**Kick-off: barista arm for coffee kiosks**

An operator of unattended coffee kiosks in stations and lobbies needs a six-axis robot arm with a double gripper for cups and lids. It works in public view, and a stopped kiosk earns nothing. We plan 300 a year. It is a middle-priced machine: cost matters, but less than downtime.

**Work**
- Carry 7 kg at the tool face, gripper included, with the wrist centre 870 mm from the upright turning axis.
- Make a half turn at full stretch and load in at most 1.2 s.
- Turn at least 150° either way. A control fault at top speed must not carry it past its limit.
- Return to a taught place within 0.5 mm.
- Hold paper cups where they are 72 to 74 mm across, and lids by a raised rim 5 mm wide. Change between the two without a tool change.

**Fit**
- The fixed part hides below the worktop, with at most 280 mm from its shelf to the turning part.
- The shelf has four M10 bolts on a 160 mm square, and two 8 mm dowels 90 mm ahead of the axis and 52 mm to each side.
- The tool face follows ISO 9409-1-31.5-4-M5.
- Mass with gripper: at most 60 kg, for two fitters.
- Our controller, under the counter, drives 200 V servo motors of up to 750 W each and gives 24 V. Air is at 5 bar.
- The customer adds sensors near the wrist: provide a 12-pole M16 socket and two air ports there.

**Safety and service**
- Without power or air, it keeps its pose and its grip.
- After a stop, an attendant can free any joint by hand.
- It keeps its position memory when switched off, also while the backup supply is renewed.
- Steam, spilt milk and daily wiping: IP54. No electric lead may run outside.
- ISO 10218-1 applies.

**Design reasoning**

**What full stretch asks of the joints**

The worst static case is the arm held out level. The links are 40 mm from J1 to J2, 420 to J3, then 408 along and 43 up to the wrist centre. That gives 40 + 420 + √(408² + 43²) = 870 mm. The tool face lies another 80 mm on, so the load alone puts 7 × 9.81 × 0.91 = 62 N m on J2. With the links and drives I estimate 177 N m.

The controller's largest motor, 750 W at 3000 rpm, gives 2.4 N m. Through 80:1 at 80% efficiency that is 153 N m, which is too little. Through 100:1 it is 190 N m. The price is speed: 355°/s at J2 needs 5,900 rpm from a motor that stops at 6,000. That reducer therefore runs in oil.

**Gearing that can find the cup again**

A planetary gearbox with 3 arcminutes of play would lose 0.76 mm at 870 mm on J1 alone. All six joints get strain-wave reducers with crossed-roller output bearings. Belts sit only ahead of the reducers, where their stretch is divided by the reducer's ratio.

| Joint | Motor | Total ratio | Rated / peak, N m |
|---|---|---|---|
| J1 | 750 W | 80 | 153 / 300 |
| J2 | 750 W | 100 | 190 / 400 |
| J3 | 400 W | 80 | 81 / 170 |
| J4 | 150 W | 60 | 15 / 35 |
| J5 | 100 W | 60 | 15 / 35 |
| J6 | 100 W | 50 | 7 / 18 |

J3 carries 34 N m from the load and about 55 with forearm and wrist. J5's 15 N m holds 7 kg up to 218 mm from its axis. That is 138 mm past the tool face, less a little for the wrist's own weight. J6's 7 N m allows the load 102 mm off its axis.

**Getting the leads through the joints**

A motor under the J1 reducer would block its bore and push fourteen leads outside. Instead the motor stands beside it and drives by a 1:1 belt. It hangs from two ledges with its tail 12 mm above the shelf plane, so the turning part starts only 235 mm up. The leads rise through a 30 mm sleeve.

A one-sided link arm would be simpler to cast, but its whole load would overhang one bearing, and drive and leads would share one side. I fork the arm round both shoulder and elbow. The drives act on the far cheek. On the near side each joint runs in a ball bearing on a hollow hub, and the leads pass through that.

The harness is tied on both sides of each joint from J1 to J4, and the free length between ties takes the turn. At J1 that is 153° over 490 mm, or 312° a metre. A run into the stop can make it 170°, or 347° a metre, still within the 360° of the cable chosen. At J2 the leads bend over a printed PA12 guide with two horns.

**Keeping weight off the wrist**

The J3 motor sits in the link arm's bridge, 229 mm back from J3 along the arm. This saves 1.6 × 9.81 × 0.229 = 3.6 N m at J2, and leaves room in the elbow for the J4 motor, leads and valves.

A J6 motor in the wrist would add 96 mm behind its reducer and need leads across J5. Both wrist motors therefore lie across the forearm, 166.5 and 232.5 mm behind J5. One belt drives J5. The other drives a cross shaft and two mitre gears to J6. No electric lead crosses J5.

**One half turn between cup and lid**

Two grippers side by side would take the lid fingers under the spout with the cup. I set them at right angles on a bracket, each 45° from the tool axis. With the cup fingers level, the lid fingers point down, and half a turn of J6 swaps them.

The bought grippers are shut by a 60 N spring and opened by air, so they hold when air or power fails. Each cup finger is a V with two silicone pads that lean to the cup's taper. The pads' tops close from 88 to 70 mm across, so the jaws' stops limit the squeeze on a 72 to 74 mm cup. The lid pads close from 21 to 1 mm. On a 5 mm rim each jaw is still 2 mm short of its stop, and the full spring force grips.

Four valves in the elbow feed the grippers and two ports on the forearm. The gripper hoses do run outside. They are clamped at elbow and forearm, with a recoil spiral beyond for J5 and J6.

**Stopping a runaway turret**

Arm, rotor and load bring about 333 J at top speed on J1. A rubber bumper would give much of it back as rebound. Steel dogs under the turret meet a slider between two aluminium honeycomb elements, which give up to 28 mm.

A single dog would touch only at 171.5°, so the turret could reach about 188° and twist the J1 leads past 360° a metre. I set two dogs, 18° to either side of the front, and move the turret's two front screws out of their way. The turret touches at 153.5° and ends by 170°. If the motor keeps pushing with its peak of 300 N m, it adds 85 J on the way, which makes 333 + 85 = 418 J. One element takes 16 kN × 28 mm = 448 J. The motor alone, at about 90 mm, pushes with only 3.3 kN and leaves the element whole.

**Castings at 300 a year**

Die-casting tools would not pay at this volume, and milling hollow links from solid wastes most of the block. The housings and domed covers are sand-cast in A356, from ten patterns. Both forearm covers share one. Sand asks for 1 to 1.5° of draft, housing walls of 6 to 8 mm, and pads 2 mm proud where a seat is milled. Bearing and reducer seats are machined afterwards.

Most hubs and round covers are turned, and the gripper bracket and fingers milled, from 6061. The shafts, the J2 drive hub and the stop's dogs and slider are C45, and the tool flange is stainless 303. Motor plates and lids are laser-cut steel. Flat gaskets are die-cut. Motors, reducers, bearings, stock pulleys, belts, grippers and valves are bought.

**Building and opening it**

The J1 motor and the stop go into the base first, then turret, ring and reducer as one unit. The link arm slides over the turret, and the elbow into the arm's outer fork. Two bearings and a tight flange would fight over the centre of a forked joint. One flange at each of J2, J3 and J5 therefore has 0.3 mm of play, and its screws are tightened once the bearings have centred the link.

Belts are tightened by sliding the motors in slots. A ground pin through reamed holes sets the encoder at each of J1, J2, J3 and J6. Two cells feed the encoders through separate diodes, and are changed one at a time from outside. Every motor has a spring-applied brake. A hand-held box with one button a joint, not in the model yet, plugs into the base to release them. It has its own 24 V battery, for a mains failure, and frees J2 and J3 only in short pulses, so that they sink by small steps.

**Check against the brief**

- *7 kg at 870 mm:* reach met. By calculation J2 has 7% in hand with the load at the tool face, but only 2% with it 138 mm further out; to be tested.
- *Half turn in 1.2 s:* 333 J at 6.2 rad/s means 17 kg m². At 300 N m the turn takes 0.87 s without friction. To be tested.
- *150° either way:* met, 153°.
- *Fault at top speed:* to be tested at top speed. The limit is taken as 170°, which the J1 leads still bear, not the 153° of normal work, so the kiosk must leave the arm room up to 170°. By calculation the turret ends by 170°, as the element takes 448 J and 418 J come. But the 333 J in that sum are an estimate. If they count the load at the tool face, 138 mm further out it adds 38 J, and the 456 J in all are more than the element can take; top speed must then be lower. And 16 kN is a hard blow for turret and reducer, whose strength under it is still to be worked out. A used element must be renewed.
- *0.5 mm:* to be tested.
- *Cups and lids:* the jaw travel suits both. The squeeze on a hot, full cup is to be tested.
- *280 mm below the worktop:* met, 235 mm.
- *Shelf, tool face, socket and air ports:* met. The foot has holes for M10 bolts on a 160 mm square and 8 mm dowel holes at 90 and 52 mm, the tool face four M5 on 31.5 mm. The 12-pole M16 socket and two M5 ports sit 186 to 240 mm behind the wrist centre.
- *60 kg:* 53.5 kg by estimate; to be weighed.
- *Supply:* met, with 200 V motors of at most 750 W, brakes and valves on 24 V, and valves for 5 bar.
- *Pose and grip without power or air:* grip met by the springs. For the pose, J2's brake must hold 177 / 100 = 1.8 N m; to be tested. The brakes of the other joints hold through their belts, so a torn belt frees its joint, and on J3 to J6 the load would drop or tip. These belts must be renewed after set hours, long before they wear out.
- *Freeing a joint:* to be tested. The socket and its 24 V rail are there, but the release box is still to be built. A freed J2 or J3 sinks at each pulse unless someone holds the arm.
- *Position memory:* met, if one cell always stays in.
- *IP54:* to be tested. Covers have gaskets, and J1, J3, J4 and J6 have lip seals. J2 and J5 have none at their outputs and are the weak places. If water gets in there, both need lip seals.
- *No electric lead outside:* met. The two air hoses remain outside and need wiping.
- *ISO 10218-1:* missed so far. J2 to J6 have no mechanical stops and rely on the controller's limits. J2 and J3 need stops, unless those limits are safety-rated. The rest is to be assessed.
- *Cost:* not costed.
- *Downtime:* not shown. The lives of reducers, belts and harness must be worked out from the kiosk's daily cycles, which the buyer has still to give.

**What comes next**

All of this, like every open point above, holds up release.

1. Test the J1 stop at top speed, and set the hours for the belts.
2. Build the release box and try it with 7 kg on the arm.
3. Settle with the buyer whether the controller's limits for J2 and J3 are safety-rated. If they aren't, both joints need stops, sized for their energy at top speed; the model that follows doesn't have them. Ask too whether 170° may be the limit at J1, and whether the kiosk has that room; if not, J1 needs a lower top speed, so that the stop takes less stroke.

design.py (build123d, millimetres) builds the pieces and their assembly, and ends with product, the parts list, where each made piece names the folder of its shop programs. Its other words: bodies: what moves as one, the first standing still; joins: how the copies of a body hold; joints: a tree, each at 0 in the pose drawn; couples: gears, screws, belts and cables; springs: their two ends; cables: drawn only; order: each copy with the way it comes from, and how far; show: about six seconds of the product at work; stands: false if it is held, hung or bolted down; mounted: what a wall, door or bench holds; yearly: how many are made in a year; spec: the ratings, loads, sizes and flows of such a product; drives: what moves each axis; tools: tool points with their payload. Part 1 of 4:

FILE: design.py
"""Six-axis barista arm, 7 kg at 870 mm, with a double gripper for cups and lids."""

import math
from bisect import bisect
from collections import defaultdict
from contextlib import contextmanager
from functools import cache, partial
from itertools import accumulate
from typing import NamedTuple

from build123d import *


# ---------------------------------------------------------------- Axes and pose
shoulder_x, shoulder_rise = 40, 160  # J2 ahead of J1, and above the turret's foot
turret_z = 250  # the base is sunk into the worktop
link_length, elbow_rise, forearm_length, flange_x = 420, 43, 408, 80
lean, dip, tool_dip = 39, 8, 45  # link arm back from upright; forearm and tool axis below level

# ---------------------------------------------------------------- Shop standards
draft = math.tan(math.radians(1.5))
lead_in = 0.5  # chamfer on seats, spigots and shaft ends
edge_break = 0.4  # machined edges that a hand meets are broken this much
slip, loose = 0.04, 0.15  # a spigot is this much under its bore; over 100 across, loose
afloat = 0.3  # each forked joint has one flange with this play, which the fork's two bearings centre before its screws are tightened
tight, push = 0.01, 0.005  # a bearing has one ring pressed; the other slides, on an h5 journal or in an H7 seat
end_room = 0.3  # a spigot or a trapped flange ends this far short of a reducer, so that only the screwed flange seats
wide_h7 = 0.02  # the middle of H7 on seats over 100 across
skim = 2  # cast pads stand this high before they are spot-faced
gasket, gasket_gap = 1, 0.8  # as cut, and squeezed
pitch = {3: 0.5, 4: 0.7, 5: 0.8, 6: 1, 8: 1.25, 10: 1.5, 12: 1.75}
clear = {3: 3.4, 4: 4.5, 5: 5.5, 6: 6.6, 8: 9, 10: 11}
head = {3: 5.5, 4: 7, 5: 8.5, 6: 10, 8: 13, 10: 16}
sink = {3: 6.5, 4: 8, 5: 10, 6: 11, 8: 15, 10: 19}
sight_d, sight_depth = 3, 3.5  # small holes that show roughly where a joint's zero lies
# The encoders are mastered with one ground pin, which at the joint's zero passes a reamed hole in one link and enters one in the other
zero_pins, zero_depth = {"J1": 6, "J2": 5, "J3": 5, "J6": 3}, 8
j1_zero_at, j2_zero_r, j3_zero_r, j6_zero_at = (-88, 58), 70.5, 52, (31.5, 0)
earth_m, earth_depth, lug_thick = 4, 7.5, 0.8  # each link that holds a 200 V lead has an earth screw of its own, on bare metal

TOP, NEAR, FRONT = Plane.XY, Plane.XZ, Plane.YZ  # the six sides of a piece, each with its z outward
BOTTOM = Plane((0, 0, 0), x_dir=(1, 0, 0), z_dir=(0, 0, -1))
FAR = Plane((0, 0, 0), x_dir=(1, 0, 0), z_dir=(0, 1, 0))
REAR = Plane((0, 0, 0), x_dir=(0, -1, 0), z_dir=(-1, 0, 0))
UPRIGHT = Plane((0, 0, 0), x_dir=(0, 0, 1), z_dir=(0, 1, 0))


def polar(r, angle, at=(0, 0)):
    return at[0] + r * math.cos(math.radians(angle)), at[1] + r * math.sin(math.radians(angle))


def corners(x, y, at=(0, 0)):
    return [(at[0] + i * x, at[1] + j * y) for i, j in ((1, 1), (-1, 1), (-1, -1), (1, -1))]


def flipped(spots):
    return [(x, -y) for x, y in spots]


class Bolts(NamedTuple):
    """A circle of screws, set half a pitch off the x axis."""

    count: int
    m: int
    circle: float

    def spots(self, at=(0, 0)):
        return [polar(self.circle / 2, (k + 0.5) * 360 / self.count, at) for k in range(self.count)]


# ---------------------------------------------------------------- Drives
class Servo(NamedTuple):
    """AC servo motor with brake and absolute encoder; lengths run back from its mounting face."""

    name: str
    frame: float
    flange: float
    stator_end: float
    brake_d: float
    brake_end: float
    encoder_d: float
    length: float
    pilot: float
    shaft_d: float
    shaft: float
    bolts: Bolts
    grams: int

    def spots(self, at=(0, 0)):
        return Bolts(4, self.bolts.m, self.bolts.circle).spots(at)[:: 4 // self.bolts.count]


class CupReducer(NamedTuple):
    """Strain wave unit with a cup: lengths run back from its output face."""

    name: str
    flange_d: float
    body_d: float
    body: float
    length: float
    bolts: Bolts
    output_d: float
    output_bolts: Bolts
    output_depth: float
    output_bore: float
    cup_d: float
    input_d: float
    o_ring: tuple
    ratio: int
    grams: int


class HatReducer(NamedTuple):
    """Hollow strain wave unit: lengths run back from the face of its flange."""

    name: str
    flange_d: float
    flange: float
    ring_d: float
    length: float
    bolts: Bolts
    ring_bolts: Bolts
    boss_d: float
    boss: float
    shaft_d: float
    bore: float
    shaft_end: float
    shaft_bolts: Bolts
    o_ring: tuple
    ratio: int
    grams: int


class Teeth(NamedTuple):
    """Timing pulley for a round-toothed (HTD) belt."""

    count: int
    pitch: float
    width: float
    belt: float

    @property
    def pitch_d(self):
        return self.count * self.pitch / math.pi

    @property
    def d(self):
        return round(self.pitch_d - {3: 0.76, 5: 1.14}[self.pitch], 2)

    @property
    def groove(self):
        """The circles of the groove on +x: tip, root, tip."""
        root, depth, tip, apart = {3: (0.9, 1.3, 0.3, 1.25), 5: (1.6, 2.2, 0.48, 2.12)}[self.pitch]
        tip_x = math.sqrt((self.d / 2 - tip) ** 2 - apart**2)
        return [(tip_x, -apart, tip), (self.d / 2 - depth + root, 0, -root), (tip_x, apart, tip)]

    def circles(self):
        return [(*tuple(Vector(x, y).rotate(Axis.Z, 360 * k / self.count))[:2], r) for k in range(self.count) for x, y, r in self.groove]


class Pulley(NamedTuple):
    """Stock pulley, finish-bored, from the end of its hub; the set screw is in the hub, or between the teeth if the hub is short."""

    teeth: Teeth
    bore: float
    hub_d: float
    hub: float
    flange: float
    set_screw: tuple

    @property
    def teeth_from(self):
        return self.hub + self.flange

    @property
    def length(self):
        return self.teeth_from + self.teeth.width + self.flange

    @property
    def screw_at(self):
        """Height and outer radius of the set screw's hole."""
        return (self.hub / 2, self.hub_d / 2) if self.hub > self.set_screw[0] else (self.teeth_from + self.teeth.width / 2, self.teeth.d / 2)


def centres(a, b, belt):
    """Centre distance of two pulleys under a belt of that length."""
    free = belt - math.pi * (a.pitch_d + b.pitch_d) / 2
    return round((free + math.sqrt(free**2 - 2 * (a.pitch_d - b.pitch_d) ** 2)) / 4, 1)


big_motor = Servo("750 W", 80, 10, 68, 70, 100, 56, 130, 70, 19, 35, Bolts(4, 6, 90), 2900)
mid_motor = Servo("400 W", 60, 8, 66, 54, 94, 44, 120, 50, 14, 30, Bolts(4, 5, 70), 1600)
j4_motor = Servo("150 W", 40, 5, 62, 37, 86, 34, 108, 30, 8, 25, Bolts(2, 4, 46), 750)
small_motor = Servo("100 W", 40, 5, 50, 37, 74, 34, 96, 30, 8, 25, Bolts(2, 4, 46), 620)
keys = {19: (6, 2.5), 14: (5, 2)}  # DIN 6885 A by shaft: width, and how far it stands proud
flat_at = 3.5  # the flat of an 8 mm shaft, from its axis

j1 = HatReducer("size 32", 142, 22, 110, 46, Bolts(12, 5, 132), Bolts(12, 5, 100), 80, 6, 50, 36, 60, Bolts(4, 4, 43), (112, 2), 80, 3100)
j2 = CupReducer("size 32", 138, 113, 33, 45, Bolts(12, 6, 125), 80, Bolts(8, 10, 55), 15, 26, 82, 19, (100, 2), 100, 3200)  # runs in oil, for the 5900 rpm of its top speed
j3 = CupReducer("size 25", 107, 86, 28, 38, Bolts(10, 5, 96), 63, Bolts(8, 8, 42), 11.5, 21, 63, 14, (74, 2), 80, 1500)
j4 = HatReducer("size 20", 90, 16, 70, 32, Bolts(8, 3, 84), Bolts(8, 3, 62), 50, 4, 32, 21, 44, Bolts(4, 3, 26.5), (58, 2), 50, 1100)  # gap seals on its input, for 0.15 N m of drag
j5 = CupReducer("size 20, short cup", 70, 57, 24.7, 29.7, Bolts(12, 3, 64), 45, Bolts(8, 6, 34), 9, 13, 51, 8, (57, 1), 50, 450)  # rated as CSD-20-50-2UH: 17 N m, 39 peak
j6 = CupReducer("size 17, short cup", 62, 49.5, 20.5, 26.5, Bolts(10, 3, 56), 38, Bolts(8, 4, 30), 8, 10, 43, 8, (49, 1), 50, 330)  # rated as CSD-17-50-2UH: 11 N m, 23 peak
output_step, input_step, input_recess = 3, 4, 2  # a cup unit's output stands proud of its case; its input pilot is a recess, wider than its cup
j1_teeth, j3_teeth, small_teeth, wrist_teeth = Teeth(40, 5, 14, 12), Teeth(26, 5, 10, 9), Teeth(40, 3, 7, 6), Teeth(48, 3, 7, 6)
pulleys = {"J1 motor pulley": Pulley(j1_teeth, big_motor.shaft_d, 40, 8, 1.5, (5, 8)), "J3 pulley": Pulley(j3_teeth, mid_motor.shaft_d, 30, 2, 1, (4, 6)),
           "Small pulley": Pulley(small_teeth, small_motor.shaft_d, 20, 4.5, 1, (3, 6)),
           "J5 pulley": Pulley(wrist_teeth, j5.input_d, 20, 2, 0, (3, 6)), "J6 pulley": Pulley(small_teeth, j6.input_d, 20, 4.5, 0, (3, 6))}
hub_gap = 0.5  # between a driven pulley and the housing behind it
belts = {"J1": 565, "J3": 600, "J4": 246, "J5": 465, "J6": 585}
bearings = {"686": (6, 13, 5), "688": (8, 16, 5), "698": (8, 19, 6), "6801": (12, 21, 5), "6902": (15, 28, 7),
            "6907": (35, 55, 10), "6811": (55, 72, 9), "6821": (105, 130, 13)}
shaft_seals = {"J3 input": (14, 22, 4), "J5 input": (8, 12, 3), "Cross shaft": (8, 16, 4)}  # they keep the gears' grease off the belts
leads = {  # the harness, of cable for 360 degrees of twist a metre: diameter, and radius and angle of its place in the bundle
    "J6 power": (4.5, 0, 0), "air": (4, 4.6, 26), "J6 encoder": (4, 4.6, 78), "earth": (3, 4.6, 124), "user": (4, 4.6, 170), "valves": (4, 4.6, 222),
    "J5 power": (4.5, 4.6, 278), "J5 encoder": (4, 4.6, 334), "J3 power": (6, 8.8, 0), "J3 encoder": (4, 7.8, 101), "J4 encoder": (4, 7.7, 196),
    "J4 power": (5, 8.2, 248), "J2 encoder": (4, 7.8, 306), "J2 power": (7, 9.4, 52)}
bundle_at = polar(1, 220)  # up to the turret the middle lead lies off centre, away from the thick ones

# ---------------------------------------------------------------- Base
foot, foot_thick, foot_bolts, foot_dowel, foot_dowel_spots = 200, 20, 160, 8, [(90, 52), (90, -52)]
ring_thick, running_gap = 15, 1.5
neck_r, neck_z = 84, turret_z - ring_thick - running_gap
box_rear, box_half, box_z, box_taper, base_wall = 285, 70, 190, 3.5, 6.5
deck_z, deck = turret_z - ring_thick - j1.length, 10
j1_seal = (j1.flange_d, 158, 8)
j1_motor_x, j1_motor_z, j1_plate = -centres(j1_teeth, j1_teeth, belts["J1"]), 142, (80, 110, 6)
j1_plate_spots = corners(28, 47.5)
ledge_size, ledge_y, ledge_thick = (70, 28), 56, 18  # no longer than the motor plate's washers need, so that one chill freezes it
lid_size, lid_x = (112, 134), -189
lid_spots = corners(50, 62, (lid_x, 0))
panel_size, panel_window, panel_x, panel_z = (120, 160), (98, 134), 280.5, 100
panel_spots = [*corners(54, 73), (54, 0), (-54, 0)]
sole_d, sole_way, sole_z, sole_thick, sole_bolts = 156, 130, 7, 3, Bolts(4, 4, 144)
base_earth_at, base_earth_x = (-43, 110), (237, 229)
# At 153.5 degrees either way a dog meets a slider, which runs on a rod between two crush elements. Arm, rotor and 7 kg bring 333 J at top speed, and the motor's peak adds 85;
# an element takes 448 J, at an even 16 kN over 70% of its length, so that the turret ends by 170 degrees, and is then renewed. The motor alone pushes with 3.3 kN and leaves the element whole.
stop_z, stop_x, stop_rod, stop_buffer, stop_stroke = 203, 104, (20, 120), (20.5, 34, 40), 28
trough, trough_floor, trough_top, trough_wall = (38, 104), 184, 220, 7
stop_rod_d, stop_screws = stop_rod[0] - 0.03, [(-stop_x, y) for y in (56, -56)]
stop_flat, stop_flat_depth = 7, 2  # at each end of the rod: its shoulder bears on the set screw when the slider drags
trough_rear = stop_x + trough[0] / 2 + trough_wall

# ---------------------------------------------------------------- Turret
turret_r, turret_wall, turret_spigot = 100, 7, 164
barrel_r, barrel_half, turret_blend = 76, 83, 8
lug_x, lug_width, lug_height, lug_span = 112, 26, 31, 92
turret_bolts, turret_dowel = Bolts(8, 6, 183), (-91, 0)
dog_angle = 18  # the stop's two dogs stand this far to either side of the front
turret_screws = [*turret_bolts.spots()[1:-1], *(polar(turret_bolts.circle / 2, angle) for angle in (32, -32))]  # the front two make way for the dogs
pad_z, pad_spots = 42, 14
turret_rows = [  # height, rear, front, half width, fullness
    (0, -100, 100, 100, 2), (25, -100, 100, 100, 2), (52, -99, 97, 99, 2), (74, -98, 93, 81, 2.3), (100, -96, 90, 77, 2.4),
    (128, -88, 90, 73, 2.6), (160, -68, 90, 68, 2.8), (190, -34, 86, 62, 3), (212, 2, 76, 52, 3)]
j2_at = (shoulder_x, shoulder_rise)
j2_output_y, bulkhead = 83.5, 12
j2_flange_y = j2_output_y - j2.length
j2_motor_y = j2_flange_y - bulkhead
j2_shaft_z, draw_nut = j2_motor_y + big_motor.shaft - j2_output_y, 3  # the motor shaft's end in the reducer
j2_hub_d, j2_hub_y, j2_hub_bolts, j2_bearing_y = 129, 74, Bolts(8, 4, 118), 87
vent_angle, vent_y = 28, -66
turret_earth_at = polar(47, -90, j2_at)
drain_angle, drain_at, drain_r = -30, (33.5, -26), 71  # the J2 oil goes in through the drive hub, and out here
motor_o_ring, hub_o_ring = (big_motor.pilot, 1.5), (23, 2)  # they shut the oil room at the motor and at the output

# ---------------------------------------------------------------- Link arm: x from J2 to J3, z toward its back
link_round = [(0, 0, 80), (175, -195, -180), (258, -215, -200), (link_length, 0, 66), (265, -138, 250), (190, -488, 600)]
cheek_in, cheek_floor, cheek_out, link_wall = barrel_half + running_gap, 91, 106, 7
bridge_from, bridge_to, fork_r, link_edge = 125, 250, 20, 6
link_dome = [(0, 0), (0.8, 5), (3, 11), (7.5, 17), (15, 22.5), (26, 26.5), (40, 29), (48, 29.7), (56, 30)]  # inset, height
link_dome_room = [(3.9, -1), (4.7, 4.2), (6.5, 9.1), (10.3, 14.1), (16.8, 18.9), (27, 22.6), (40.5, 25), (48, 25.7), (56, 26)]
link_spots, link_screw_seat = [(59, -47), (191, -7.5), (362, -35), (406.5, 67.5), (190, 104.5), (47, 87)], 12
link_sink, j3_sight_y = 11, -92
j3_at = (link_length, 0)
j2_drive_y, j2_drive_d, j2_drive_spigot, j2_drive_bolts = 94, 120, 84, Bolts(8, 6, 104)
j3_flange_y, j3_motor_y, j3_plate = 92, 97, (100, 70, 6)
j3_motor_angle = 167.2
j3_motor_at = polar(centres(j3_teeth, j3_teeth, belts["J3"]), j3_motor_angle, j3_at)
j3_plate_spots = corners(40, 24)
j3_hub_d, j3_hub_y, j3_hub_spigot, j3_hub_bolts = 80, 92, 60, Bolts(6, 4, 70)
clamp_y, clamp_hole, clamp_feet, clamp_eye, clamp_at = 93, 9, 10, 19, (186, 48)  # the harness is tied midway, on a rib across the bridge
clamp_rib, link_earth_at = (24, 130), (clamp_at[0] + 7, clamp_at[1] + 28)
fixture_spots = [(352, 42), (100, 76)]  # plugged after machining

# ---------------------------------------------------------------- Elbow: origin on J3, x along the forearm
elbow_r, elbow_wall, elbow_blend, cap_x, nose_x, nose_r = 64, 6, 10, -62, 81.5, 52
elbow_rows = [  # along, bottom, top, half width, fullness
    (cap_x, -65, 118, 57, 4), (-30, -65, 118, 57, 4), (5, -60, 118, 57, 4), (35, -44, 117, 56, 3.6), (57, -21, 110, 54, 2.7),
    (72, -10, 97, 52.5, 2.05), (nose_x, elbow_rise - nose_r, elbow_rise + nose_r, nose_r, 2)]
cap_rows = [(-137, -28, 26, 22, 2.8), (-134, -42, 47, 36, 3.1), (-126, -53, 66, 46, 3.4), (-110, -60, 85, 52.5, 3.8),
            (-86, -63.5, 105, 55.5, 4), (cap_x - gasket_gap, -65, 118, 57, 4)]
cap_room_rows = [(-133, -25, 23, 19, 2.8), (-130.3, -39, 44, 33, 3.1), (-123, -49.5, 62.5, 42.5, 3.4), (-108, -56, 81, 48.5, 3.8),
                 (-85, -59.5, 100.5, 51.5, 4), (cap_x, -61, 113.8, 53, 4)]
cap_spots, cap_seat = corners(40, 74, (0, 26.5)), 10
block_size, block_x, block_z, block_half, block_spots = (41, 52), 36.5, 122, 16, [(0, 18), (0, -18)]
hose_d, hose_y, hose_z = 6, 7, block_z + block_half
hose_groove = 2.8  # deep in each half of the block, which squeezes the hoses as its screws shut it
roof_z, roof, valve_x, fitting_x, valve_spots = 116, 8, -32, -54, [(-34, 0), (-12, 0)]
j3_output_y, j3_wall, j3_bearing_y = j3_flange_y - j3.body, 10, 81
j3_seal, j4_seal = (j3.body_d, 100, 8), (j4.flange_d, 98, 4)
j4_at, j4_face_x = (0, elbow_rise), nose_x + 1
j4_ring_x, j4_wall = j4_face_x - j4.length, 8
j4_notch, j4_notch_y = (12, 4), 12  # at J4's zero a key lies in the notches of elbow and forearm
j4_motor_x, j4_motor_z = 13, elbow_rise - centres(wrist_teeth, small_teeth, belts["J4"])
j4_mount, j4_mount_web, j4_mount_gap, j4_mount_spots = (40, 70, 29), 5, 46, [(0, 29), (0, -29)]  # it leads the motor's heat into the casting
eye_spots, eye_pillar, elbow_eye_x, elbow_eye_at = [(14, 28), (14, -28)], 12, -56, (30, 26)  # harness clamps in turret and elbow
elbow_earth_at = (-44, -2)
small_plate, small_plate_spots = (44, 68, 4), [(0, 28), (0, -28)]

# ---------------------------------------------------------------- Forearm and wrist: origin at the wrist centre
fore_rear, fore_half, fore_seat, fore_high, fore_wall = j4_face_x - forearm_length, 56, 59, 54, 6
fork_in, fork_floor, fork_ridge, fork_root = 45.5, 51, -88, -130
fore_round = [(0, 0, 42), (-130, -696, 750), (-330, 46, 8), (-330, -46, 8), (-130, 696, 750)]
fore_neck = [(nose_r, fore_rear), (55, -306), (67, -272), (77, -235), (83, -190)]  # radius, along
fore_cover_round = [(0, 0, 40), (-125, -699, 750), (-218, -49, 100), (-276, 0, 28), (-218, 49, 100), (-125, 699, 750)]
fore_dome = [(0, 0), (0.7, 4.5), (2.7, 9), (6.5, 13), (12, 16), (18.5, 17.5), (26, 18)]
fore_dome_room = [(3.4, -1), (4, 3.6), (5.6, 7), (8.5, 10.1), (13.2, 12.7), (19.2, 14), (26, 14.5)]
fore_spots, fore_screw_seat = [(x, k * z) for x, z in ((-24, 39), (-134, 45.5)) for k in (1, -1)] + [(-298, 0)], 6.5
fore_sink = 9
mount_z = {-271: 16.5, -46: 17}  # accessory holes in the cover: where, and the height of their seats
mount_spots = [(x, z) for x in mount_z for z in (10.5, -10.5)]
socket_x, socket_size, socket_spots, socket_z = -186, 50, corners(19.5, 19.5), fore_high - 0.5
air_spots, spare_at, chain_at, mark_pin_at = [(-240, -27), (-227, -27)], (-311, 0), (socket_x, 41), (-35, 30)
wrist_motor_y, wrist_teeth_y = 47, 64  # each pulley is flush with the end of its shaft, 2.3 or more from the cover
j5_motor_x, j6_motor_x = -centres(wrist_teeth, small_teeth, belts["J5"]), -centres(small_teeth, small_teeth, belts["J6"])
fore_earth_at = (j5_motor_x, -29)
wrist_r, wrist_half, snout_r, snout_x, wrist_blend, pad_blend = 41, 44, 36, 60, 5, 2
j5_output_y, j5_wall = fork_floor - j5.body, 8
j5_hub_d, j5_hub_y, j5_hub_bolts, j5_bearing_y = 54, 38, Bolts(4, 3, 46), 46
mitre_back, mitre_teeth = 22, 20  # module 1; mounting distance
flange_thick, carrier_thick = 12, 4
j6_output_x = flange_x - flange_thick
j6_flange_x = j6_output_x - j6.length
plug_spots, mark_spots, mark_pins = [(8, 13), (8, -13)], [(48, 13), (48, -13)], [(55, 16), (55, -16)]
# ISO 9409-1-31.5-4-M5 tool flange
tool_pilot, tool_recess, tool_bolts, tool_dowel = 40, 20, Bolts(4, 5, 31.5), 5

# ---------------------------------------------------------------- Double gripper: origin on the adapter's face, x level
adapter_d, adapter_from, adapter_to = 78, 75, 90
leg_back, leg_front, leg_end, bracket_half, spine, spine_proud = 20, 24, 110, 26, 10, 1.5
leg_mid = (leg_front - leg_back) / 2
gripper_size, cup_gripper_x, lid_gripper_z = (26, 44, 58), 102, 110
jaw_y, jaw_stroke, post_size, post_from, post_to, post_spots = 12, 5, (12, 8), 15, 40, (24, 34)
gripper_screws, gripper_port = (25, 13), 46  # back from the gripper's face, and to each side
cup_finger_high, lid_finger_high = 48, 28


# ================================================================ Features
class Seat(NamedTuple):
    """A bore or spot face. Heights run along the side's z; fit: H7, with a lead-in; back: its top is the seat."""

    name: str
    d: float
    top: float
    floor: float
    at: tuple = (0, 0)
    fit: bool = False
    back: bool = False

    def solids(self):
        r, c = self.d / 2, lead_in * self.fit
        mouth = [(r, self.top - c), (r + c, self.top), (r + c, self.top + skim), (0, self.top + skim)] if c else [(r, self.top), (0, self.top)]
        return [Pos(*self.at) * spun([(0, self.floor), (r, self.floor), *mouth])]


class Pocket(NamedTuple):
    """A rectangular recess, window or slot with round corners."""

    name: str
    size: tuple
    r: float
    top: float
    floor: float
    at: tuple = (0, 0)

    def solids(self):
        return [prism(outline(oblong(self.size, self.r, self.at), z=self.floor), self.top - self.floor)]


class Holes(NamedTuple):
    """Holes of one size. kind: drill, tap, ream or sink (flat floor); a blind one ends in the drill's point."""

    name: str
    kind: str
    spots: list
    d: float
    top: float
    floor: float
    blind: bool = False

    @property
    def drill(self):
        return {"tap": round(self.d - pitch.get(self.d, 0), 1), "ream": self.d - 0.2}.get(self.kind, self.d)

    @property
    def drilled_to(self):
        return self.floor - {"tap": 2 * pitch.get(self.d, 0), "ream": 1}.get(self.kind, 0)

    @property
    def point(self):
        return self.drill / 2 * math.tan(math.radians(20))

    def solids(self):
        r = self.d / 2
        end = [(0, self.drilled_to - self.point), (self.drill / 2, self.drilled_to), (self.drill / 2, self.floor)] if self.blind else [(0, self.floor)]
        hole = spun(list(dict.fromkeys([*end, (r, self.floor), (r, self.top), (0, self.top)])))
        return [Pos(*spot) * hole for spot in self.spots]


def sight_hole(at, face):
    return Holes("sight hole", "drill", [at], sight_d, face + 1, face - sight_depth, blind=True)


def zero_hole(axis, at, top, floor=None):
    """Reamed in the set-up that cuts the joint's own seat; blind if it has no floor."""
    return Holes(f"{axis} zero pin", "ream", [at], zero_pins[axis], top, top - zero_depth if floor is None else floor, floor is None)


def earth_hole(at, top, floor=None):
    return Holes("earth screw", "tap", [at], earth_m, top, top - earth_depth if floor is None else floor, floor is None)


def machine(cuts):
    """Takes the features of each side off the part that is being built."""
    for side, features in cuts:
        for feature in features:
            add([side * solid for solid in feature.solids()], mode=Mode.SUBTRACT)


def spun(points):
    """A solid of revolution about z, from (radius, z)."""
    return Solid.revolve(Face(Wire.make_polygon([(r, 0, z) for r, z in points])), 360, Axis.Z)


def rod(d, z0, z1, at=(0, 0), top_d=None):
    return Pos(*at) * spun([(0, z0), (d / 2, z0), ((top_d or d) / 2, z1), (0, z1)])


def prism(wire, high):
    return Solid.extrude(Face(wire), (0, 0, high))


def oblong(size, r, at=(0, 0)):
    """The circles that a rectangle, or a slot along x, is stretched over."""
    return [(*spot, r) for spot in dict.fromkeys(corners(size[0] / 2 - r, size[1] / 2 - r, at))]


def tangents(circles, inset=0.0):
    """The straight runs of a line that is stretched anticlockwise over circles (x, y, r); a negative r is a hollow."""
    rounds, runs = [(Vector(x, y), r - inset) for x, y, r in circles], []
    for (a, p), (b, q) in zip(rounds, rounds[1:] + rounds[:1]):
        out = (b - a).normalized().rotate(Axis.Z, -math.degrees(math.acos((p - q) / (b - a).length)))
        runs.append((a + out * p, b + out * q))
    return runs


def outline(circles, inset=0.0, z=0.0):
    runs, edges = tangents(circles, inset), []
    for (a, b), (c, _) in zip(runs, runs[1:] + runs[:1]):
        edges += [Edge.make_line(a, b), Edge.make_tangent_arc(b, b - a, c)]
    return Pos(0, 0, z) * Wire(edges)


def swept(circles, rows, ruled=False):
    """A solid through one outline, drawn in by (inset, height)."""
    return Solid.make_loft([outline(circles, inset, z) for inset, z in rows], ruled or len(rows) == 2)


def drafted(circles, z0, z1):
    """A pad that has its true outline at z1, and draft down to z0."""
    return swept(circles, [(-draft * abs(z1 - z0), z0), (0, z1)])


def parted(circles, half):
    """A slab with draft both ways from its middle plane."""
    return swept(circles, [(0, -half), (-0.8 * draft * half, 0), (0, half)], ruled=True)


def barrel(r, half):
    """A joint's barrel along z, with draft both ways from its middle."""
    return spun([(0, -half), (r, -half), (r + 0.8 * draft * half, 0), (r, half), (0, half)])


def section(x, y0, y1, half, fullness):
    """A superellipse across x, with draft both ways from z = 0: fullness 2 is an ellipse, 4 nearly square."""
    y, wide, edges = (y0 + y1) / 2, (y1 - y0) / 2, []
    slope = draft * half * min(fullness - 2, 1)
    turns = [k * math.pi / 400 for k in range(401)]
    rise = [math.sin(t) ** (2 / fullness) if 0 < k < 400 else 0 for k, t in enumerate(turns)]
    for high in (half, -half):
        fine = [Vector(x, y + (wide - slope * r) * math.copysign(abs(math.cos(t)) ** (2 / fullness), math.cos(t)), high * r) for t, r in zip(turns, rise)]
        run = [0, *accumulate((b - a).length for a, b in zip(fine, fine[1:]))]
        spots = [(bisect(run, s := run[-1] * k / 16) - 1, s) for k in range(1, 16)]
        points = [fine[0], *(fine[i] + (fine[i + 1] - fine[i]) * ((s - run[i]) / (run[i + 1] - run[i])) for i, s in spots), fine[-1]]
        ways = [Vector(0, -slope, way * high).normalized() * (run[-1] / 16) for way in (1, -1)]
        edges.append(Edge.make_spline(points, ways, parameters=list(range(17)), scale=False))
    return Wire(edges)


def even(rows, count):
    """Rows at even steps, on curves that pass through the given ones and never overshoot them."""
    steps = [math.hypot(b[0] - a[0], max(abs(v - u) for u, v in zip(a[1:4], b[1:4]))) for a, b in zip(rows, rows[1:])]
    rates = [[(v - u) / h for u, v in zip(a, b)] for a, b, h in zip(rows, rows[1:], steps)]
    slopes = [rates[0], *([2 * p * q / (p + q) if p * q > 0 else 0 for p, q in zip(a, b)] for a, b in zip(rates, rates[1:])), rates[-1]]
    for i in range(count):
        s, k = i * sum(steps) / (count - 1), 0
        while k < len(steps) - 1 and s > steps[k]:
            s, k = s - steps[k], k + 1
        t, h = s / steps[k], steps[k]
        yield [(1 + 2 * t) * (1 - t) ** 2 * a + t * (1 - t) ** 2 * h * p + t * t * (3 - 2 * t) * b + t * t * (t - 1) * h * q
               for a, b, p, q in zip(rows[k], rows[k + 1], slopes[k], slopes[k + 1])]


def lofted(rows, at, wall=0.0, count=26):
    """A smooth body through rows; with a wall, the room inside it, which runs out through the first row."""
    if wall:
        near = [(rows[max(k - 1, 0)], rows[min(k + 1, len(rows) - 1)]) for k in range(len(rows))]
        thick = [[wall * math.hypot(1, (b[i] - a[i]) / (b[0] - a[0])) for i in (1, 2, 3)] for a, b in near]
        rows = [(x, lo + t[0], hi - t[1], half - t[2], n) for (x, lo, hi, half, n), t in zip(rows, thick)]
        rows[0] = (rows[0][0] - 2 * skim, *rows[0][1:])
    return Solid.make_loft([at * section(*row) for row in even(rows, count)])


# ================================================================ Base
base_box = oblong((box_rear + 20, 2 * box_half), 12, (10 - box_rear / 2, 0))
trough_block = oblong((90, stop_rod[1] + 8), 8, (45 - trough_rear, 0))
base_cuts = [
    (BOTTOM, [
        Seat("sole plate recess", sole_d, 0, -sole_z),
        Seat("service opening", sole_way, -sole_z, -foot_thick),
        Holes("sole plate screws", "tap", sole_bolts.spots(), sole_bolts.m, -sole_z, -foot_thick - 1),
        Holes("foot bolts", "drill", corners(foot_bolts / 2, foot_bolts / 2), clear[10], 0, -foot_thick),
        Holes("foot dowels", "ream", foot_dowel_spots, foot_dowel, 0, -foot_thick)]),
    (TOP, [
        Seat("lip seal seat", j1_seal[1], neck_z, neck_z - j1_seal[2], fit=True),
        Seat("room for the reducer", j1.flange_d + 4, neck_z - j1_seal[2], deck_z + 3),
        Seat("J1 reducer pilot", j1.ring_d + loose, deck_z + 3, deck_z, fit=True),
        Seat("pulley way", 88, deck_z, deck_z - deck - skim),
        Seat("seat of the reducer screws", 112, deck_z - deck, deck_z - deck - skim - 1, back=True),
        Holes("reducer screws", "drill", j1.ring_bolts.spots(), clear[5], deck_z, deck_z - deck),
        Pocket("trough of the stop", trough, 5.5, trough_top, trough_floor, (-stop_x, 0)),
        Pocket("lid seat", (lid_size[0] + 14, lid_size[1] + 24), 11, box_z + skim, box_z, (lid_x - 6, 0)),
        Pocket("motor window", (j1_plate[0] + 8, j1_plate[1] + 4), 11, box_z, j1_motor_z, (j1_motor_x - 1, 0)),
        Holes("motor plate screws", "tap", [(j1_motor_x + x, y) for x, y in j1_plate_spots], 6, j1_motor_z, j1_motor_z - 11, blind=True),
        Holes("set screws of the stop rod", "tap", stop_screws, 5, trough_top, stop_z + stop_rod[0] / 2 - 1, blind=True),
        zero_hole("J1", j1_zero_at, trough_top),
        Holes("lid screws", "tap", lid_spots, 4, box_z, box_z - 10, blind=True)]),
    (REAR, [
        Pocket("panel seat", (2 * box_half + 10, panel_size[1] + 4), 1, box_rear + 1, panel_x, (0, panel_z)),
        Holes("panel screws", "tap", [(y, panel_z + z) for y, z in panel_spots], 4, panel_x, panel_x - 14),
        earth_hole(base_earth_at, *base_earth_x)]),
    (NEAR, [
        Holes("stop rod", "ream", [(-stop_x, stop_z)], stop_rod[0], box_half - 4, 4 - box_half),
        Holes("drain of the trough", "drill", [(-stop_x - 10, trough_floor + 3)], 5, box_half - 2, trough[1] / 2 - 1)])]


@cache
def base_skin():
    with BuildPart() as skin:
        add(swept(base_box, [(0, 0), (box_taper, box_z + skim)]))
        add(drafted(oblong((foot, foot), 15), 0, foot_thick))
        add(drafted(trough_block, box_z, trough_top))
        add(swept(oblong((70, trough[1]), 5.5, (35 + trough_wall - trough_rear, 0)), [(skim + 1, trough_floor + skim), (skim, trough_top + 1)]), mode=Mode.SUBTRACT)
        add(rod(2 * neck_r + 9, 0, neck_z, top_d=2 * neck_r))
    return skin.part


@cache
def base_room():
    with BuildPart() as room:
        add(swept(oblong((panel_x - 9 - neck_r, 2 * (box_half - base_wall)), 8, ((9 - panel_x - neck_r) / 2, 0)), [(0, base_wall), (3, box_z - 7)]))
        fillet(room.edges().group_by(Axis.Z)[0], 4)
        add(slab((80, 200), 1, deck_z - deck - skim, box_z, (40 - trough_rear, 0)), mode=Mode.SUBTRACT)  # under the trough
        add(rod(2 * neck_r - 7, foot_thick, deck_z - deck - skim, top_d=2 * neck_r - 13))
        add(prism(outline(oblong((74, 116), 10, (-62, 0)), z=foot_thick), deck_z - deck - skim - foot_thick))
        add(REAR * prism(outline(oblong(panel_window, 12, (0, panel_z)), z=panel_x - 14), 20))
        for y in (ledge_y, -ledge_y):  # ledges for the motor plate
            add(slab(ledge_size, 5, j1_motor_z - ledge_thick, j1_motor_z + skim, (j1_motor_x, y)), mode=Mode.SUBTRACT)
        add(REAR * slab((30, 14), 6, *base_earth_x[::-1], (base_earth_at[0] - 8, base_earth_at[1])), mode=Mode.SUBTRACT)  # lug for the earth screw
    return room.part


@cache
def make_base():
    with BuildPart() as part:
        add(base_skin())
        add(base_room(), mode=Mode.SUBTRACT)
        machine(base_cuts)
    return part.part


# ================================================================ Turret
vent_side, drain_side = (Plane((shoulder_x, 0, shoulder_rise), x_dir=(0, 1, 0), z_dir=Vector(1, 0, 0).rotate(Axis.Y, -angle)) for angle in (vent_angle, drain_angle))
side_pad_holes = Holes("accessory holes", "tap", [(pad_spots, pad_z), (-pad_spots, pad_z)], 6, turret_r + 2, turret_r - 10)
turret_cuts = [
    (BOTTOM, [
        Seat("ring pilot", turret_spigot, 0, -17, fit=True),
        Holes("ring screws", "tap", turret_screws, turret_bolts.m, 0, -14, blind=True),
        Holes("dowel", "ream", [turret_dowel], 6, 0, -9, blind=True)]),
    (FAR, [
        Seat("J2 reducer seat", j2.flange_d + wide_h7, barrel_half, j2_flange_y, *flipped([j2_at]), fit=True),
        Seat("J2 motor pilot", big_motor.pilot, j2_flange_y, j2_motor_y - skim, *flipped([j2_at]), fit=True),
        Holes("reducer screws", "tap", flipped(j2.bolts.spots(j2_at)), j2.bolts.m, j2_flange_y, j2_motor_y - 3, blind=True),
        Holes("motor screws", "tap", flipped(big_motor.spots(j2_at)), big_motor.bolts.m, j2_flange_y, j2_motor_y - skim),
        side_pad_holes._replace(spots=flipped(side_pad_holes.spots))]),
    (NEAR, [
        Seat("J2 hub seat", j2_hub_d, barrel_half, j2_hub_y, j2_at, fit=True),
        Seat("motor way", 108, j2_hub_y, 57, j2_at),
        Seat("J2 motor seat", 108, skim - j2_motor_y + 1, -j2_motor_y, j2_at),
        Seat("O-ring recess", motor_o_ring[0] + 2.8 * motor_o_ring[1], -j2_motor_y, -j2_motor_y - 0.8 * motor_o_ring[1], j2_at),
        Holes("hub screws", "tap", j2_hub_bolts.spots(j2_at), j2_hub_bolts.m, j2_hub_y, j2_hub_y - 10, blind=True),
        zero_hole("J2", polar(j2_zero_r, 90, j2_at), barrel_half),
        side_pad_holes]),
    (vent_side, [
        Holes("breather seat", "sink", [(vent_y, 0)], 12, barrel_r + 1, barrel_r - 0.5),
        Holes("breather", "tap", [(vent_y, 0)], 6, barrel_r, barrel_r - 10.5, blind=True),
        Holes("air way", "drill", [(vent_y, 0)], 3, barrel_r - 10, 52)]),
    (drain_side, [
        Holes("drain plug", "tap", [drain_at], 6, drain_r + 3, drain_r - 8, blind=True),
        Holes("oil way", "drill", [drain_at], 5, drain_r - 8, 18)]),
    (NEAR, [earth_hole(turret_earth_at, -j2_motor_y)])]


@cache
def turret_skin():
    with BuildPart() as skin:
        forms = [lofted(turret_rows, UPRIGHT, count=36), NEAR * Pos(*j2_at) * barrel(barrel_r, barrel_half)]
        add(forms[0] + forms[1])
        fillet(new_edges(*forms, combined=skin.part), turret_blend)
        add(rod(38, 20, 125, (turret_r - 18, 0)))  # the rib that runs up from the stop lug
        add(spun([(70, 1), (turret_r - 2, 1), (lug_x, 3), (lug_x, lug_height - 11), (turret_r - 2, lug_height), (70, lug_height)])
            & slab((60, lug_span), 1, 0, lug_height + 1, (turret_r - 10, 0)))  # one lug, which roofs both dogs
        for side in (NEAR, FAR.rotated((0, 180, 0))):
            add([side * rod(21, turret_r - 6, turret_r + 2, spot, 20) for spot in side_pad_holes.spots])
    return skin.part


@cache
def turret_room():
    with BuildPart() as room:
        add(lofted(turret_rows[:-2] + [(190, -27, 84, 61, 3)], UPRIGHT, turret_wall, 36))
        add(spun([(80, -10), (turret_r, -10), (turret_r, 26), (80, 16)]), mode=Mode.SUBTRACT)  # foot flange
        add(NEAR * rod(2 * barrel_r - 2, 58, 90, j2_at), mode=Mode.SUBTRACT)  # end ring for the hub
        add(NEAR * rod(2 * barrel_r - 2, -90, skim - j2_motor_y, j2_at), mode=Mode.SUBTRACT)  # bulkhead
        add(NEAR * rod(2 * (barrel_r - turret_wall), skim - j2_motor_y, 58, j2_at))
        add([NEAR * rod(15, -j2_motor_y - 1, 7 - j2_motor_y, spot) for spot in j2.bolts.spots(j2_at)], mode=Mode.SUBTRACT)
    return room.part


@cache
def make_turret():
    with BuildPart() as part:
        add(turret_skin())
        add(turret_room(), mode=Mode.SUBTRACT)
        machine(turret_cuts)
    return part.part


# ================================================================ Link arm
def moved(spots, at):
    return [(at[0] + x, at[1] + y) for x, y in spots]


j3_motor_far = flipped([j3_motor_at])[0]
clamp_spots = moved([(clamp_hole, clamp_feet), (clamp_hole, -clamp_feet)], clamp_at)
link_cuts = [
    (FAR, [
        Seat("J2 drive hub seat", j2_drive_d + 4, j2_drive_y + skim, j2_drive_y),
        Seat("J2 drive hub pilot", j2_drive_spigot, j2_drive_y, cheek_in - 1, fit=True),
        Seat("J3 reducer seat", j3.flange_d + 1, cheek_out, j3_flange_y, j3_at),
        Seat("J3 reducer pilot", j3.body_d, j3_flange_y, cheek_in - 1, j3_at, fit=True),
        Pocket("J3 motor plate seat", (j3_plate[0] + 8, j3_plate[1] + 8), 7, j3_motor_y + skim, j3_motor_y, j3_motor_far),
        Holes("drive hub screws", "tap", j2_drive_bolts.spots(), j2_drive_bolts.m, j2_drive_y, cheek_in - 1),
        Holes("reducer screws", "tap", j3.bolts.spots(j3_at), j3.bolts.m, j3_flange_y, cheek_in - 1),
        Holes("motor plate screws", "tap", moved(j3_plate_spots, j3_motor_far), 5, j3_motor_y, cheek_in - 1),
        Holes("fixture holes", "drill", flipped(fixture_spots), clear[6], cheek_floor, -cheek_floor),
        Holes("cover screws", "tap", flipped(link_spots), 4, cheek_out, cheek_out - 12, blind=True)]),
    (NEAR, [
        Seat("J2 bearing seat", bearings["6821"][1] + wide_h7, j2_bearing_y + 14, cheek_in - 1, fit=True),
        Seat("J3 hub seat", j3_hub_d + 4, j3_hub_y + skim, j3_hub_y, j3_at),
        Seat("J3 hub pilot", j3_hub_spigot, j3_hub_y, cheek_in - 1, j3_at, fit=True),
        Pocket("cable bracket seat", (clamp_rib[0] + 6, 72), 5, clamp_y + skim, clamp_y, (link_earth_at[0], clamp_at[1] + 13)),
        Holes("hub screws", "tap", j3_hub_bolts.spots(j3_at), j3_hub_bolts.m, j3_hub_y, cheek_in - 1),
        Holes("cable bracket screws", "tap", clamp_spots, 3, clamp_y, clamp_y - 5.5, blind=True),
        earth_hole(link_earth_at, clamp_y, cheek_in - 1),
        zero_hole("J2", (j2_zero_r, 0), j2_bearing_y + 14, cheek_in - 1),
        zero_hole("J3", (link_length + j3_zero_r, 0), cheek_floor, cheek_in - 1),
        Holes("cover screws", "tap", link_spots, 4, cheek_out, cheek_out - 12, blind=True)]),
    (FRONT, [sight_hole((j3_sight_y, 0), link_length + link_round[3][2])])]


def link_forks(high=300):
    """The two gaps between the cheeks."""
    return [prism(outline(oblong((300, 2 * cheek_in), fork_r, (x, 0)), z=-high / 2), high) for x in (bridge_from - 150, bridge_to + 150)]


@cache
def link_skin():
    with BuildPart() as skin:
        slab, forks = NEAR * parted(link_round, cheek_out), link_forks()
        add(slab)
        add(forks, mode=Mode.SUBTRACT)
        fillet(new_edges(slab, *forks, combined=skin.part), link_edge)
    return skin.part


@cache
def link_room():
    with BuildPart() as room:
        for y in (cheek_floor, -cheek_out - 2 * skim):
            add(NEAR * prism(outline(link_round, link_wall, y), cheek_out + 2 * skim - cheek_floor))
        fillet(room.edges().filter_by(lambda e: abs(abs(e.center().Y) - cheek_floor) < 0.01), 3)
        # pads for hubs, reducer and motor plate
        add([FAR * rod(j2_drive_d + 2, cheek_in, j2_drive_y + skim), FAR * rod(122, cheek_in, j3_flange_y + skim, j3_at),
             FAR * prism(outline(oblong((j3_plate[0] + 6, j3_plate[1] + 6), 7, j3_motor_far), z=cheek_in), j3_motor_y + skim - cheek_in),
             NEAR * rod(150, cheek_in, j2_bearing_y + 14), NEAR * rod(j3_hub_d + 2, cheek_in, j3_hub_y + skim, j3_at)], mode=Mode.SUBTRACT)
        bridge = oblong((bridge_to - bridge_from - 2 * link_wall, 110), 12, ((bridge_from + bridge_to) / 2, 48))
        add(NEAR * prism(outline(bridge, z=-cheek_in), cheek_in + cheek_floor + 5))
        add(NEAR * slab(clamp_rib, 3, cheek_in, clamp_y + skim, (link_earth_at[0], clamp_at[1])), mode=Mode.SUBTRACT)
        add([FAR * Pos(*j3_motor_far) * slab(size, 8, cheek_in - 1, cheek_out, (x, 0)) for size, x in (((68, 68), 0), ((76, 24), -6))])  # the way in for the motor and its sockets
        add([NEAR * rod(12, -120, 120, spot) for spot in link_spots], mode=Mode.SUBTRACT)
    return room.part


@cache
def make_link_arm():
    with BuildPart() as part:
        add(link_skin())
        add(link_room(), mode=Mode.SUBTRACT)
        machine(link_cuts)
    return part.part


# ================================================================ Covers: the rim lies on z = 0
def cover_cuts(spots, m, seat, high, sink_d):
    return [Holes("cover screws", "drill", spots, clear[m], seat, 0), Holes("screw heads", "sink", spots, sink_d, high, seat)]


def link_cover_cuts(hand):
    return [(TOP, cover_cuts([(x, hand * y) for x, y in link_spots], 4, link_screw_seat, link_dome[-1][1], link_sink))]


@cache
def link_cover_forms(hand):
    """The cover's outside, and the room in it, round the screw bosses."""
    skin = swept(link_round, link_dome)
    room = swept(link_round, link_dome_room) - [rod(13.5, -2, 28, spot, 17) for spot in link_spots]
    return (skin, room) if hand > 0 else (skin.mirror(Plane.XZ), room.mirror(Plane.XZ))


@cache
def make_near_link_cover():
    with BuildPart() as part:
        skin, room = link_cover_forms(1)
        add(skin)
        add(room, mode=Mode.SUBTRACT)
        machine(link_cover_cuts(1))
    return part.part


@cache
def make_far_link_cover():
    with BuildPart() as part:
        skin, room = link_cover_forms(-1)
        add(skin)
        add(room, mode=Mode.SUBTRACT)
        machine(link_cover_cuts(-1))
    return part.part


fore_cover_cuts = [(TOP, [
    *cover_cuts(fore_spots, 3, fore_screw_seat, fore_dome[-1][1], fore_sink),
    *[Holes("accessory seats", "sink", [spot for spot in mount_spots if spot[0] == x], 9, fore_dome[-1][1] + 1, z) for x, z in mount_z.items()],
    Holes("accessory holes", "tap", mount_spots, 4, fore_dome[-1][1], 9.5)])]


@cache
def fore_cover_forms():
    bosses = [rod(11.5, -2, 16, spot, 14.5) for spot in fore_spots] + [rod(9, 10.5, 16, spot, 10) for spot in mount_spots]
    return swept(fore_cover_round, fore_dome), swept(fore_cover_round, fore_dome_room) - bosses


@cache
def make_forearm_cover():
    with BuildPart() as part:
        skin, room = fore_cover_forms()
        add(skin)
        add(room, mode=Mode.SUBTRACT)
        machine(fore_cover_cuts)
    return part.part


cap_face = cap_x - gasket_gap
cap_cuts = [(TOP, cover_cuts(cap_spots, 4, cap_seat, cap_seat + skim, sink[4] + 0.5))]
CAP = Plane((0, 0, cap_face), x_dir=(0, 0, -1), z_dir=(1, 0, 0))


@cache
def cap_forms():
    """The outside, with a scallop down to each screw, and the room in it."""
    scallops = [oblong((31, 11), 5.5, (x + math.copysign(10, x), y)) for x, y in cap_spots]
    return (lofted(cap_rows, CAP) - [swept(circles, [(0, cap_seat + skim), (-1.6, 76)]) for circles in scallops],
            lofted(cap_room_rows, CAP) - [swept(circles, [(-3.5, -2), (-5.6, 76)]) for circles in scallops])


@cache
def make_elbow_cap():
    with BuildPart() as part:
        skin, room = cap_forms()
        add(skin)
        add(room, mode=Mode.SUBTRACT)
        machine(cap_cuts)
    return part.part


# ================================================================ Elbow housing
j4_seat_x, elbow_lugs = j4_motor_x + j4_mount[2], [*moved(eye_spots, elbow_eye_at), elbow_earth_at]

elbow_cuts = [
    (REAR, [
        Holes("cap screws", "tap", cap_spots, 4, -cap_x, -cap_x - 12, blind=True),
        Pocket("seat of the motor mount", (j4_mount[1] + 4, j4_mount[0] + 7), 10.5, 3 - j4_seat_x, -j4_seat_x, (0, j4_motor_z)),
        Holes("motor mount screws", "tap", [(y, j4_motor_z) for _, y in j4_mount_spots], 4, -j4_seat_x, -j4_seat_x - 11.5, blind=True),
        Holes("seats of the cable eye and the earth screw", "sink", elbow_lugs, 12, skim + 1 - elbow_eye_x, -elbow_eye_x),
        Holes("cable eye screws", "tap", moved(eye_spots, elbow_eye_at), 4, -elbow_eye_x, -elbow_eye_x - 9),
        earth_hole(elbow_earth_at, -elbow_eye_x, -elbow_eye_x - 9)]),
    (FRONT, [
        Seat("lip seal seat", j4_seal[1], nose_x, nose_x - j4_seal[2], j4_at, fit=True),
        Seat("room for the reducer", j4.flange_d + 2, nose_x - j4_seal[2], j4_ring_x + 3, j4_at),
        Seat("J4 reducer pilot", j4.ring_d, j4_ring_x + 3, j4_ring_x, j4_at, fit=True),
        Seat("pulley way", 54, j4_ring_x, j4_ring_x - j4_wall - 3, j4_at),
        Seat("seat of the reducer screws", 70, j4_ring_x - j4_wall, j4_ring_x - j4_wall - 3, j4_at, back=True),
        Holes("reducer screws", "drill", j4.ring_bolts.spots(j4_at), clear[3], j4_ring_x, j4_ring_x - j4_wall)]),
    (FAR, [
        Seat("lip seal seat", j3_seal[1], barrel_half, barrel_half - j3_seal[2], fit=True),
        Seat("room for the reducer", j3.body_d + 3, barrel_half - j3_seal[2], j3_output_y + 2),
        Seat("J3 output pilot", j3.output_d, j3_output_y + 2, j3_output_y, fit=True),
        Holes("bearing relief", "sink", [(0, 0)], 18, j3_output_y, j3_output_y - 1.5),
        Holes("output screws", "drill", j3.output_bolts.spots(), clear[j3.output_bolts.m], j3_output_y, j3_output_y - j3_wall - 4)]),
    (NEAR, [
        Seat("J3 bearing seat", bearings["6811"][1] - tight, barrel_half, j3_bearing_y - bearings["6811"][2], fit=True),
        Seat("cable way", 66, j3_bearing_y - bearings["6811"][2], 61),
        zero_hole("J3", (0, j3_zero_r), barrel_half),
        Holes("seats of the output screws", "sink", j3.output_bolts.spots(), 17, j3_wall - j3_output_y + 5, j3_wall - j3_output_y)]),
    (TOP, [
        Pocket("hose block seat", (block_size[0] + 16, block_size[1] + 16), 11, block_z + skim + 1, block_z, (block_x, 0)),
        Pocket("roof flat", (62, 30), 7, roof_z + 3, roof_z, (valve_x + 2, 0)),
        Holes("valve screws", "drill", valve_spots, clear[4], roof_z, roof_z - roof - 1),
        Holes("hose fittings", "drill", [(fitting_x, hose_y), (fitting_x, -hose_y)], 6, roof_z, roof_z - roof - 1),
        Holes("hose block screws", "tap", moved(block_spots, (block_x, 0)), 4, block_z, block_z - 10, blind=True),
        Pocket("zero notch", j4_notch, 2, elbow_rise + nose_r + 1, elbow_rise + nose_r - 2.5, (nose_x, j4_notch_y))]),
    (TOP, [sight_hole((0, 5 - barrel_half), elbow_r)])]


@cache
def elbow_skin():
    with BuildPart() as skin:
        forms = [lofted(elbow_rows, NEAR), NEAR * barrel(elbow_r, barrel_half)]
        add(forms[0] + forms[1])
        fillet(new_edges(*forms, combined=skin.part), elbow_blend)
        split(bisect_by=FRONT.offset(cap_x))
        for k in (1, -1):  # relief at the barrel's ends for the fixture's jaws
            add(prism(Wire.make_polygon([(cap_x - 1, k * 68, -40), (cap_x + 7.5, k * 74, -40), (cap_x + 8, k * 90, -40), (cap_x - 1, k * 90, -40)]), 80), mode=Mode.SUBTRACT)
        add(NEAR * parted(oblong((block_size[0], 32), 3, (block_x, block_z - 14.5)), block_size[1] / 2))  # pedestal of the hose block
        add(NEAR * drafted(oblong((22, 18), 3, (65, 14)), 30, 78))  # zero lug
    return skin.part


@cache
def elbow_room():
    with BuildPart() as room:
        add(lofted(elbow_rows, NEAR, elbow_wall))
        add(NEAR * rod(2 * (elbow_r - elbow_wall), -50, 62))
        split(bisect_by=FRONT.offset(j4_seat_x - skim), keep=Keep.BOTTOM)
        add([REAR * rod(14, -cap_x - 18, 80, spot) for spot in cap_spots], mode=Mode.SUBTRACT)
        add(prism(outline(oblong((120, 40), 5, (-10, 0)), z=roof_z - roof), 12), mode=Mode.SUBTRACT)  # pad for the valve block
        add([REAR * slab((26, 11), 5, -elbow_eye_x - 8, -elbow_eye_x - 1, (y + math.copysign(7.5, y), z)) for y, z in elbow_lugs], mode=Mode.SUBTRACT)
        add([REAR * boss for boss in bores(elbow_lugs, 10, -elbow_eye_x - 2, skim - elbow_eye_x)], mode=Mode.SUBTRACT)
    return room.part


@cache
def make_elbow_housing():
    with BuildPart() as part:
        add(elbow_skin())
        add(elbow_room(), mode=Mode.SUBTRACT)
        machine(elbow_cuts)
    return part.part


# ================================================================ Forearm
motors_x, motors_span = (j5_motor_x + j6_motor_x) / 2, j5_motor_x - j6_motor_x
fore_plate_seat = Pocket("motor plate seat", (motors_span + small_plate[0] + 6, small_plate[1] + 4), 6, fore_seat, wrist_motor_y, (motors_x, 0))
fore_cover_holes = Holes("cover screws", "tap", fore_spots, 3, fore_seat, fore_seat - 7.5, blind=True)
sleeve_flange, port_pad_z = (46, 2), fore_high - 10
forearm_cuts = [
    (FAR, [
        fore_plate_seat,
        Seat("J5 reducer seat", j5.flange_d + 1, fore_seat, fork_floor),
        Seat("J5 reducer pilot", j5.body_d + afloat, fork_floor, fork_in - 1, fit=True),
        Holes("reducer screws", "tap", j5.bolts.spots(), j5.bolts.m, fork_floor, fork_in - 1),
        Holes("motor plate screws", "tap", moved(small_plate_spots, (j5_motor_x, 0)), 4, wrist_motor_y, 37),
        Holes("zero pin", "ream", flipped([mark_pin_at]), 4, fore_seat, fork_in - 1),
        fore_cover_holes]),
    (NEAR, [
        fore_plate_seat,
        Seat("J5 bearing seat", bearings["6907"][1], j5_bearing_y + 11, fork_in - 1, fit=True),
        Holes("motor plate screws", "tap", moved(small_plate_spots, (j6_motor_x, 0)), 4, wrist_motor_y, 37),
        earth_hole(fore_earth_at, wrist_motor_y, 37),
        fore_cover_holes]),
    (REAR, [
        Seat("J4 reducer pilot", j4.boss_d, -fore_rear, -fore_rear - j4.boss - sleeve_flange[1], fit=True),
        Seat("cable sleeve seat", 36, -fore_rear - j4.boss - sleeve_flange[1], -fore_rear - 15, fit=True),
        Holes("reducer screws", "tap", j4.bolts.spots(), j4.bolts.m, -fore_rear, -fore_rear - 10.5, blind=True)]),
    (TOP, [
        Pocket("socket plate seat", (socket_size + 4, socket_size + 4), 5, fore_high + 1, socket_z, (socket_x, 0)),
        Seat("socket way", 34, socket_z, fore_high - fore_wall - 3, (socket_x, 0)),
        Holes("socket plate screws", "tap", moved(socket_spots, (socket_x, 0)), 3, socket_z, fore_high - fore_wall - 3),
        Holes("air port seats", "sink", air_spots, 11, fore_high + 1, fore_high - 1),
        Holes("air ports", "tap", air_spots, 8, fore_high - 1, port_pad_z - 1),
        Holes("spare hole seat", "sink", [spare_at], 10, fore_high + 1, nose_r - 1),
        Holes("spare clamp hole", "tap", [spare_at], 5, nose_r - 1, nose_r - 9, blind=True),
        Holes("hole for the dust cap's chain", "tap", [chain_at], 3, fore_high + 1, fore_high - 5, blind=True),
        Pocket("zero notch", j4_notch, 2, fore_high + 1, nose_r - 3, (fore_rear, j4_notch_y))])]


def fore_cone(wall=0):
    """The round neck, which flares into the square body."""
    points = [(r - wall, 0, x) for r, x in fore_neck]
    rim = Wire.make_polygon([points[-1], (points[-1][0], 0, 60), (0, 0, 60), (0, 0, fore_rear), points[0]], close=False)
    return FRONT * Solid.revolve(Face(Wire([Edge.make_spline(points, [(0, 0, 1), (0, 0, 1)]), *rim.edges()])), 360, Axis.Z)


def fore_gap(back=0):
    """The gap of the fork, with draft, and with the ridge that lets the wrist swing."""
    rows = [(-60, fork_root - 5), (-7, fork_ridge - 2), (0, fork_ridge), (7, fork_ridge - 2), (60, fork_root - 5)]
    return Solid.make_loft([outline(oblong((300, 2 * (fork_in + 0.7 * draft * abs(z))), 7, (x - back + 150, 0)), z=z) for z, x in rows], True)


@cache
def forearm_skin():
    with BuildPart() as skin:
        add(NEAR * prism(outline(fore_round, z=-fore_half), 2 * fore_half))
        fillet(skin.edges().filter_by(lambda e: abs(abs(e.center().Y) - fore_half) < 0.01), 6)
        add(fore_cone(), mode=Mode.INTERSECT)
        add([side * prism(outline(fore_cover_round, z=36), fore_seat - 36) for side in (NEAR, FAR)])
        add(fore_gap(), mode=Mode.SUBTRACT)
    return skin.part


@cache
def forearm_room():
    with BuildPart() as room:
        add(FRONT * prism(outline(oblong((76, 2 * (fore_high - fore_wall)), 6), z=fore_rear + 14), 230))
        add(fore_cone(fore_wall + 1), mode=Mode.INTERSECT)
        add(fore_gap(8), mode=Mode.SUBTRACT)
        add([slab((27, 14), 6, port_pad_z, fore_high, (air_spots[0][0] + 6.5, air_spots[0][1])), rod(11, nose_r - 13, nose_r, spare_at)], mode=Mode.SUBTRACT)
        for side in (NEAR, FAR):
            add(side * prism(outline(fore_cover_round, 4.5, fork_floor + 0.5), 12) - [side * rod(9, 40, 70, spot) for spot in fore_spots])
        add([FAR * rod(76, 40, fork_floor + skim), NEAR * rod(76, 40, j5_bearing_y + 11)], mode=Mode.SUBTRACT)
        add(NEAR * prism(outline(oblong((motors_span + 66, 45), 4, (motors_x, 0)), z=-fork_floor - 2), 2 * fork_floor + 4))  # the motors' way in
    return room.part


@cache
def make_forearm():
    with BuildPart() as part:
        add(forearm_skin())
        add(forearm_room(), mode=Mode.SUBTRACT)
        machine(forearm_cuts)
    return part.part


# ================================================================ Wrist housing
carrier_x = j6_flange_x - carrier_thick
wrist_cuts = [
    (NEAR, [
        Seat("J5 hub seat", j5_hub_d, wrist_half, j5_hub_y, fit=True),
        Seat("gear chamber", 37, j5_hub_y, j5_wall - j5_output_y),
        Holes("seats of the output screws", "sink", j5.output_bolts.spots(), sink[j5.output_bolts.m], j5_hub_y, j5_wall - j5_output_y),
        Holes("datum bore", "ream", [(0, 0)], 10, j5_wall - j5_output_y, -j5_output_y - 5),
        Holes("hub screws", "tap", j5_hub_bolts.spots(), j5_hub_bolts.m, j5_hub_y, j5_hub_y - 8, blind=True)]),
    (FAR, [
        Seat("room for the reducer", j5.body_d + 2, wrist_half, j5_output_y + 2),
        Seat("J5 output pilot", j5.output_d, j5_output_y + 2, j5_output_y, fit=True),
        Holes("output screws", "drill", j5.output_bolts.spots(), clear[j5.output_bolts.m], j5_output_y, j5_output_y - j5_wall)]),
    (FRONT, [
        Seat("J6 reducer seat", j6.flange_d, snout_x, carrier_x, fit=True),
        Seat("pinion way", 30, carrier_x, 8),
        Holes("reducer screws", "tap", j6.bolts.spots(), j6.bolts.m, carrier_x, carrier_x - 6.5, blind=True)]),
    (TOP, [
        Holes("grease plug seats", "sink", plug_spots, 9, wrist_r + 1, wrist_r - 2),
        Holes("grease plugs", "tap", plug_spots, 4, wrist_r - 2, wrist_r - 14),
        Holes("zero gauge holes", "tap", mark_spots, 3, wrist_r, wrist_r - 5, blind=True),
        Holes("zero gauge pins", "ream", mark_pins, 2, wrist_r, wrist_r - 4, blind=True)])]
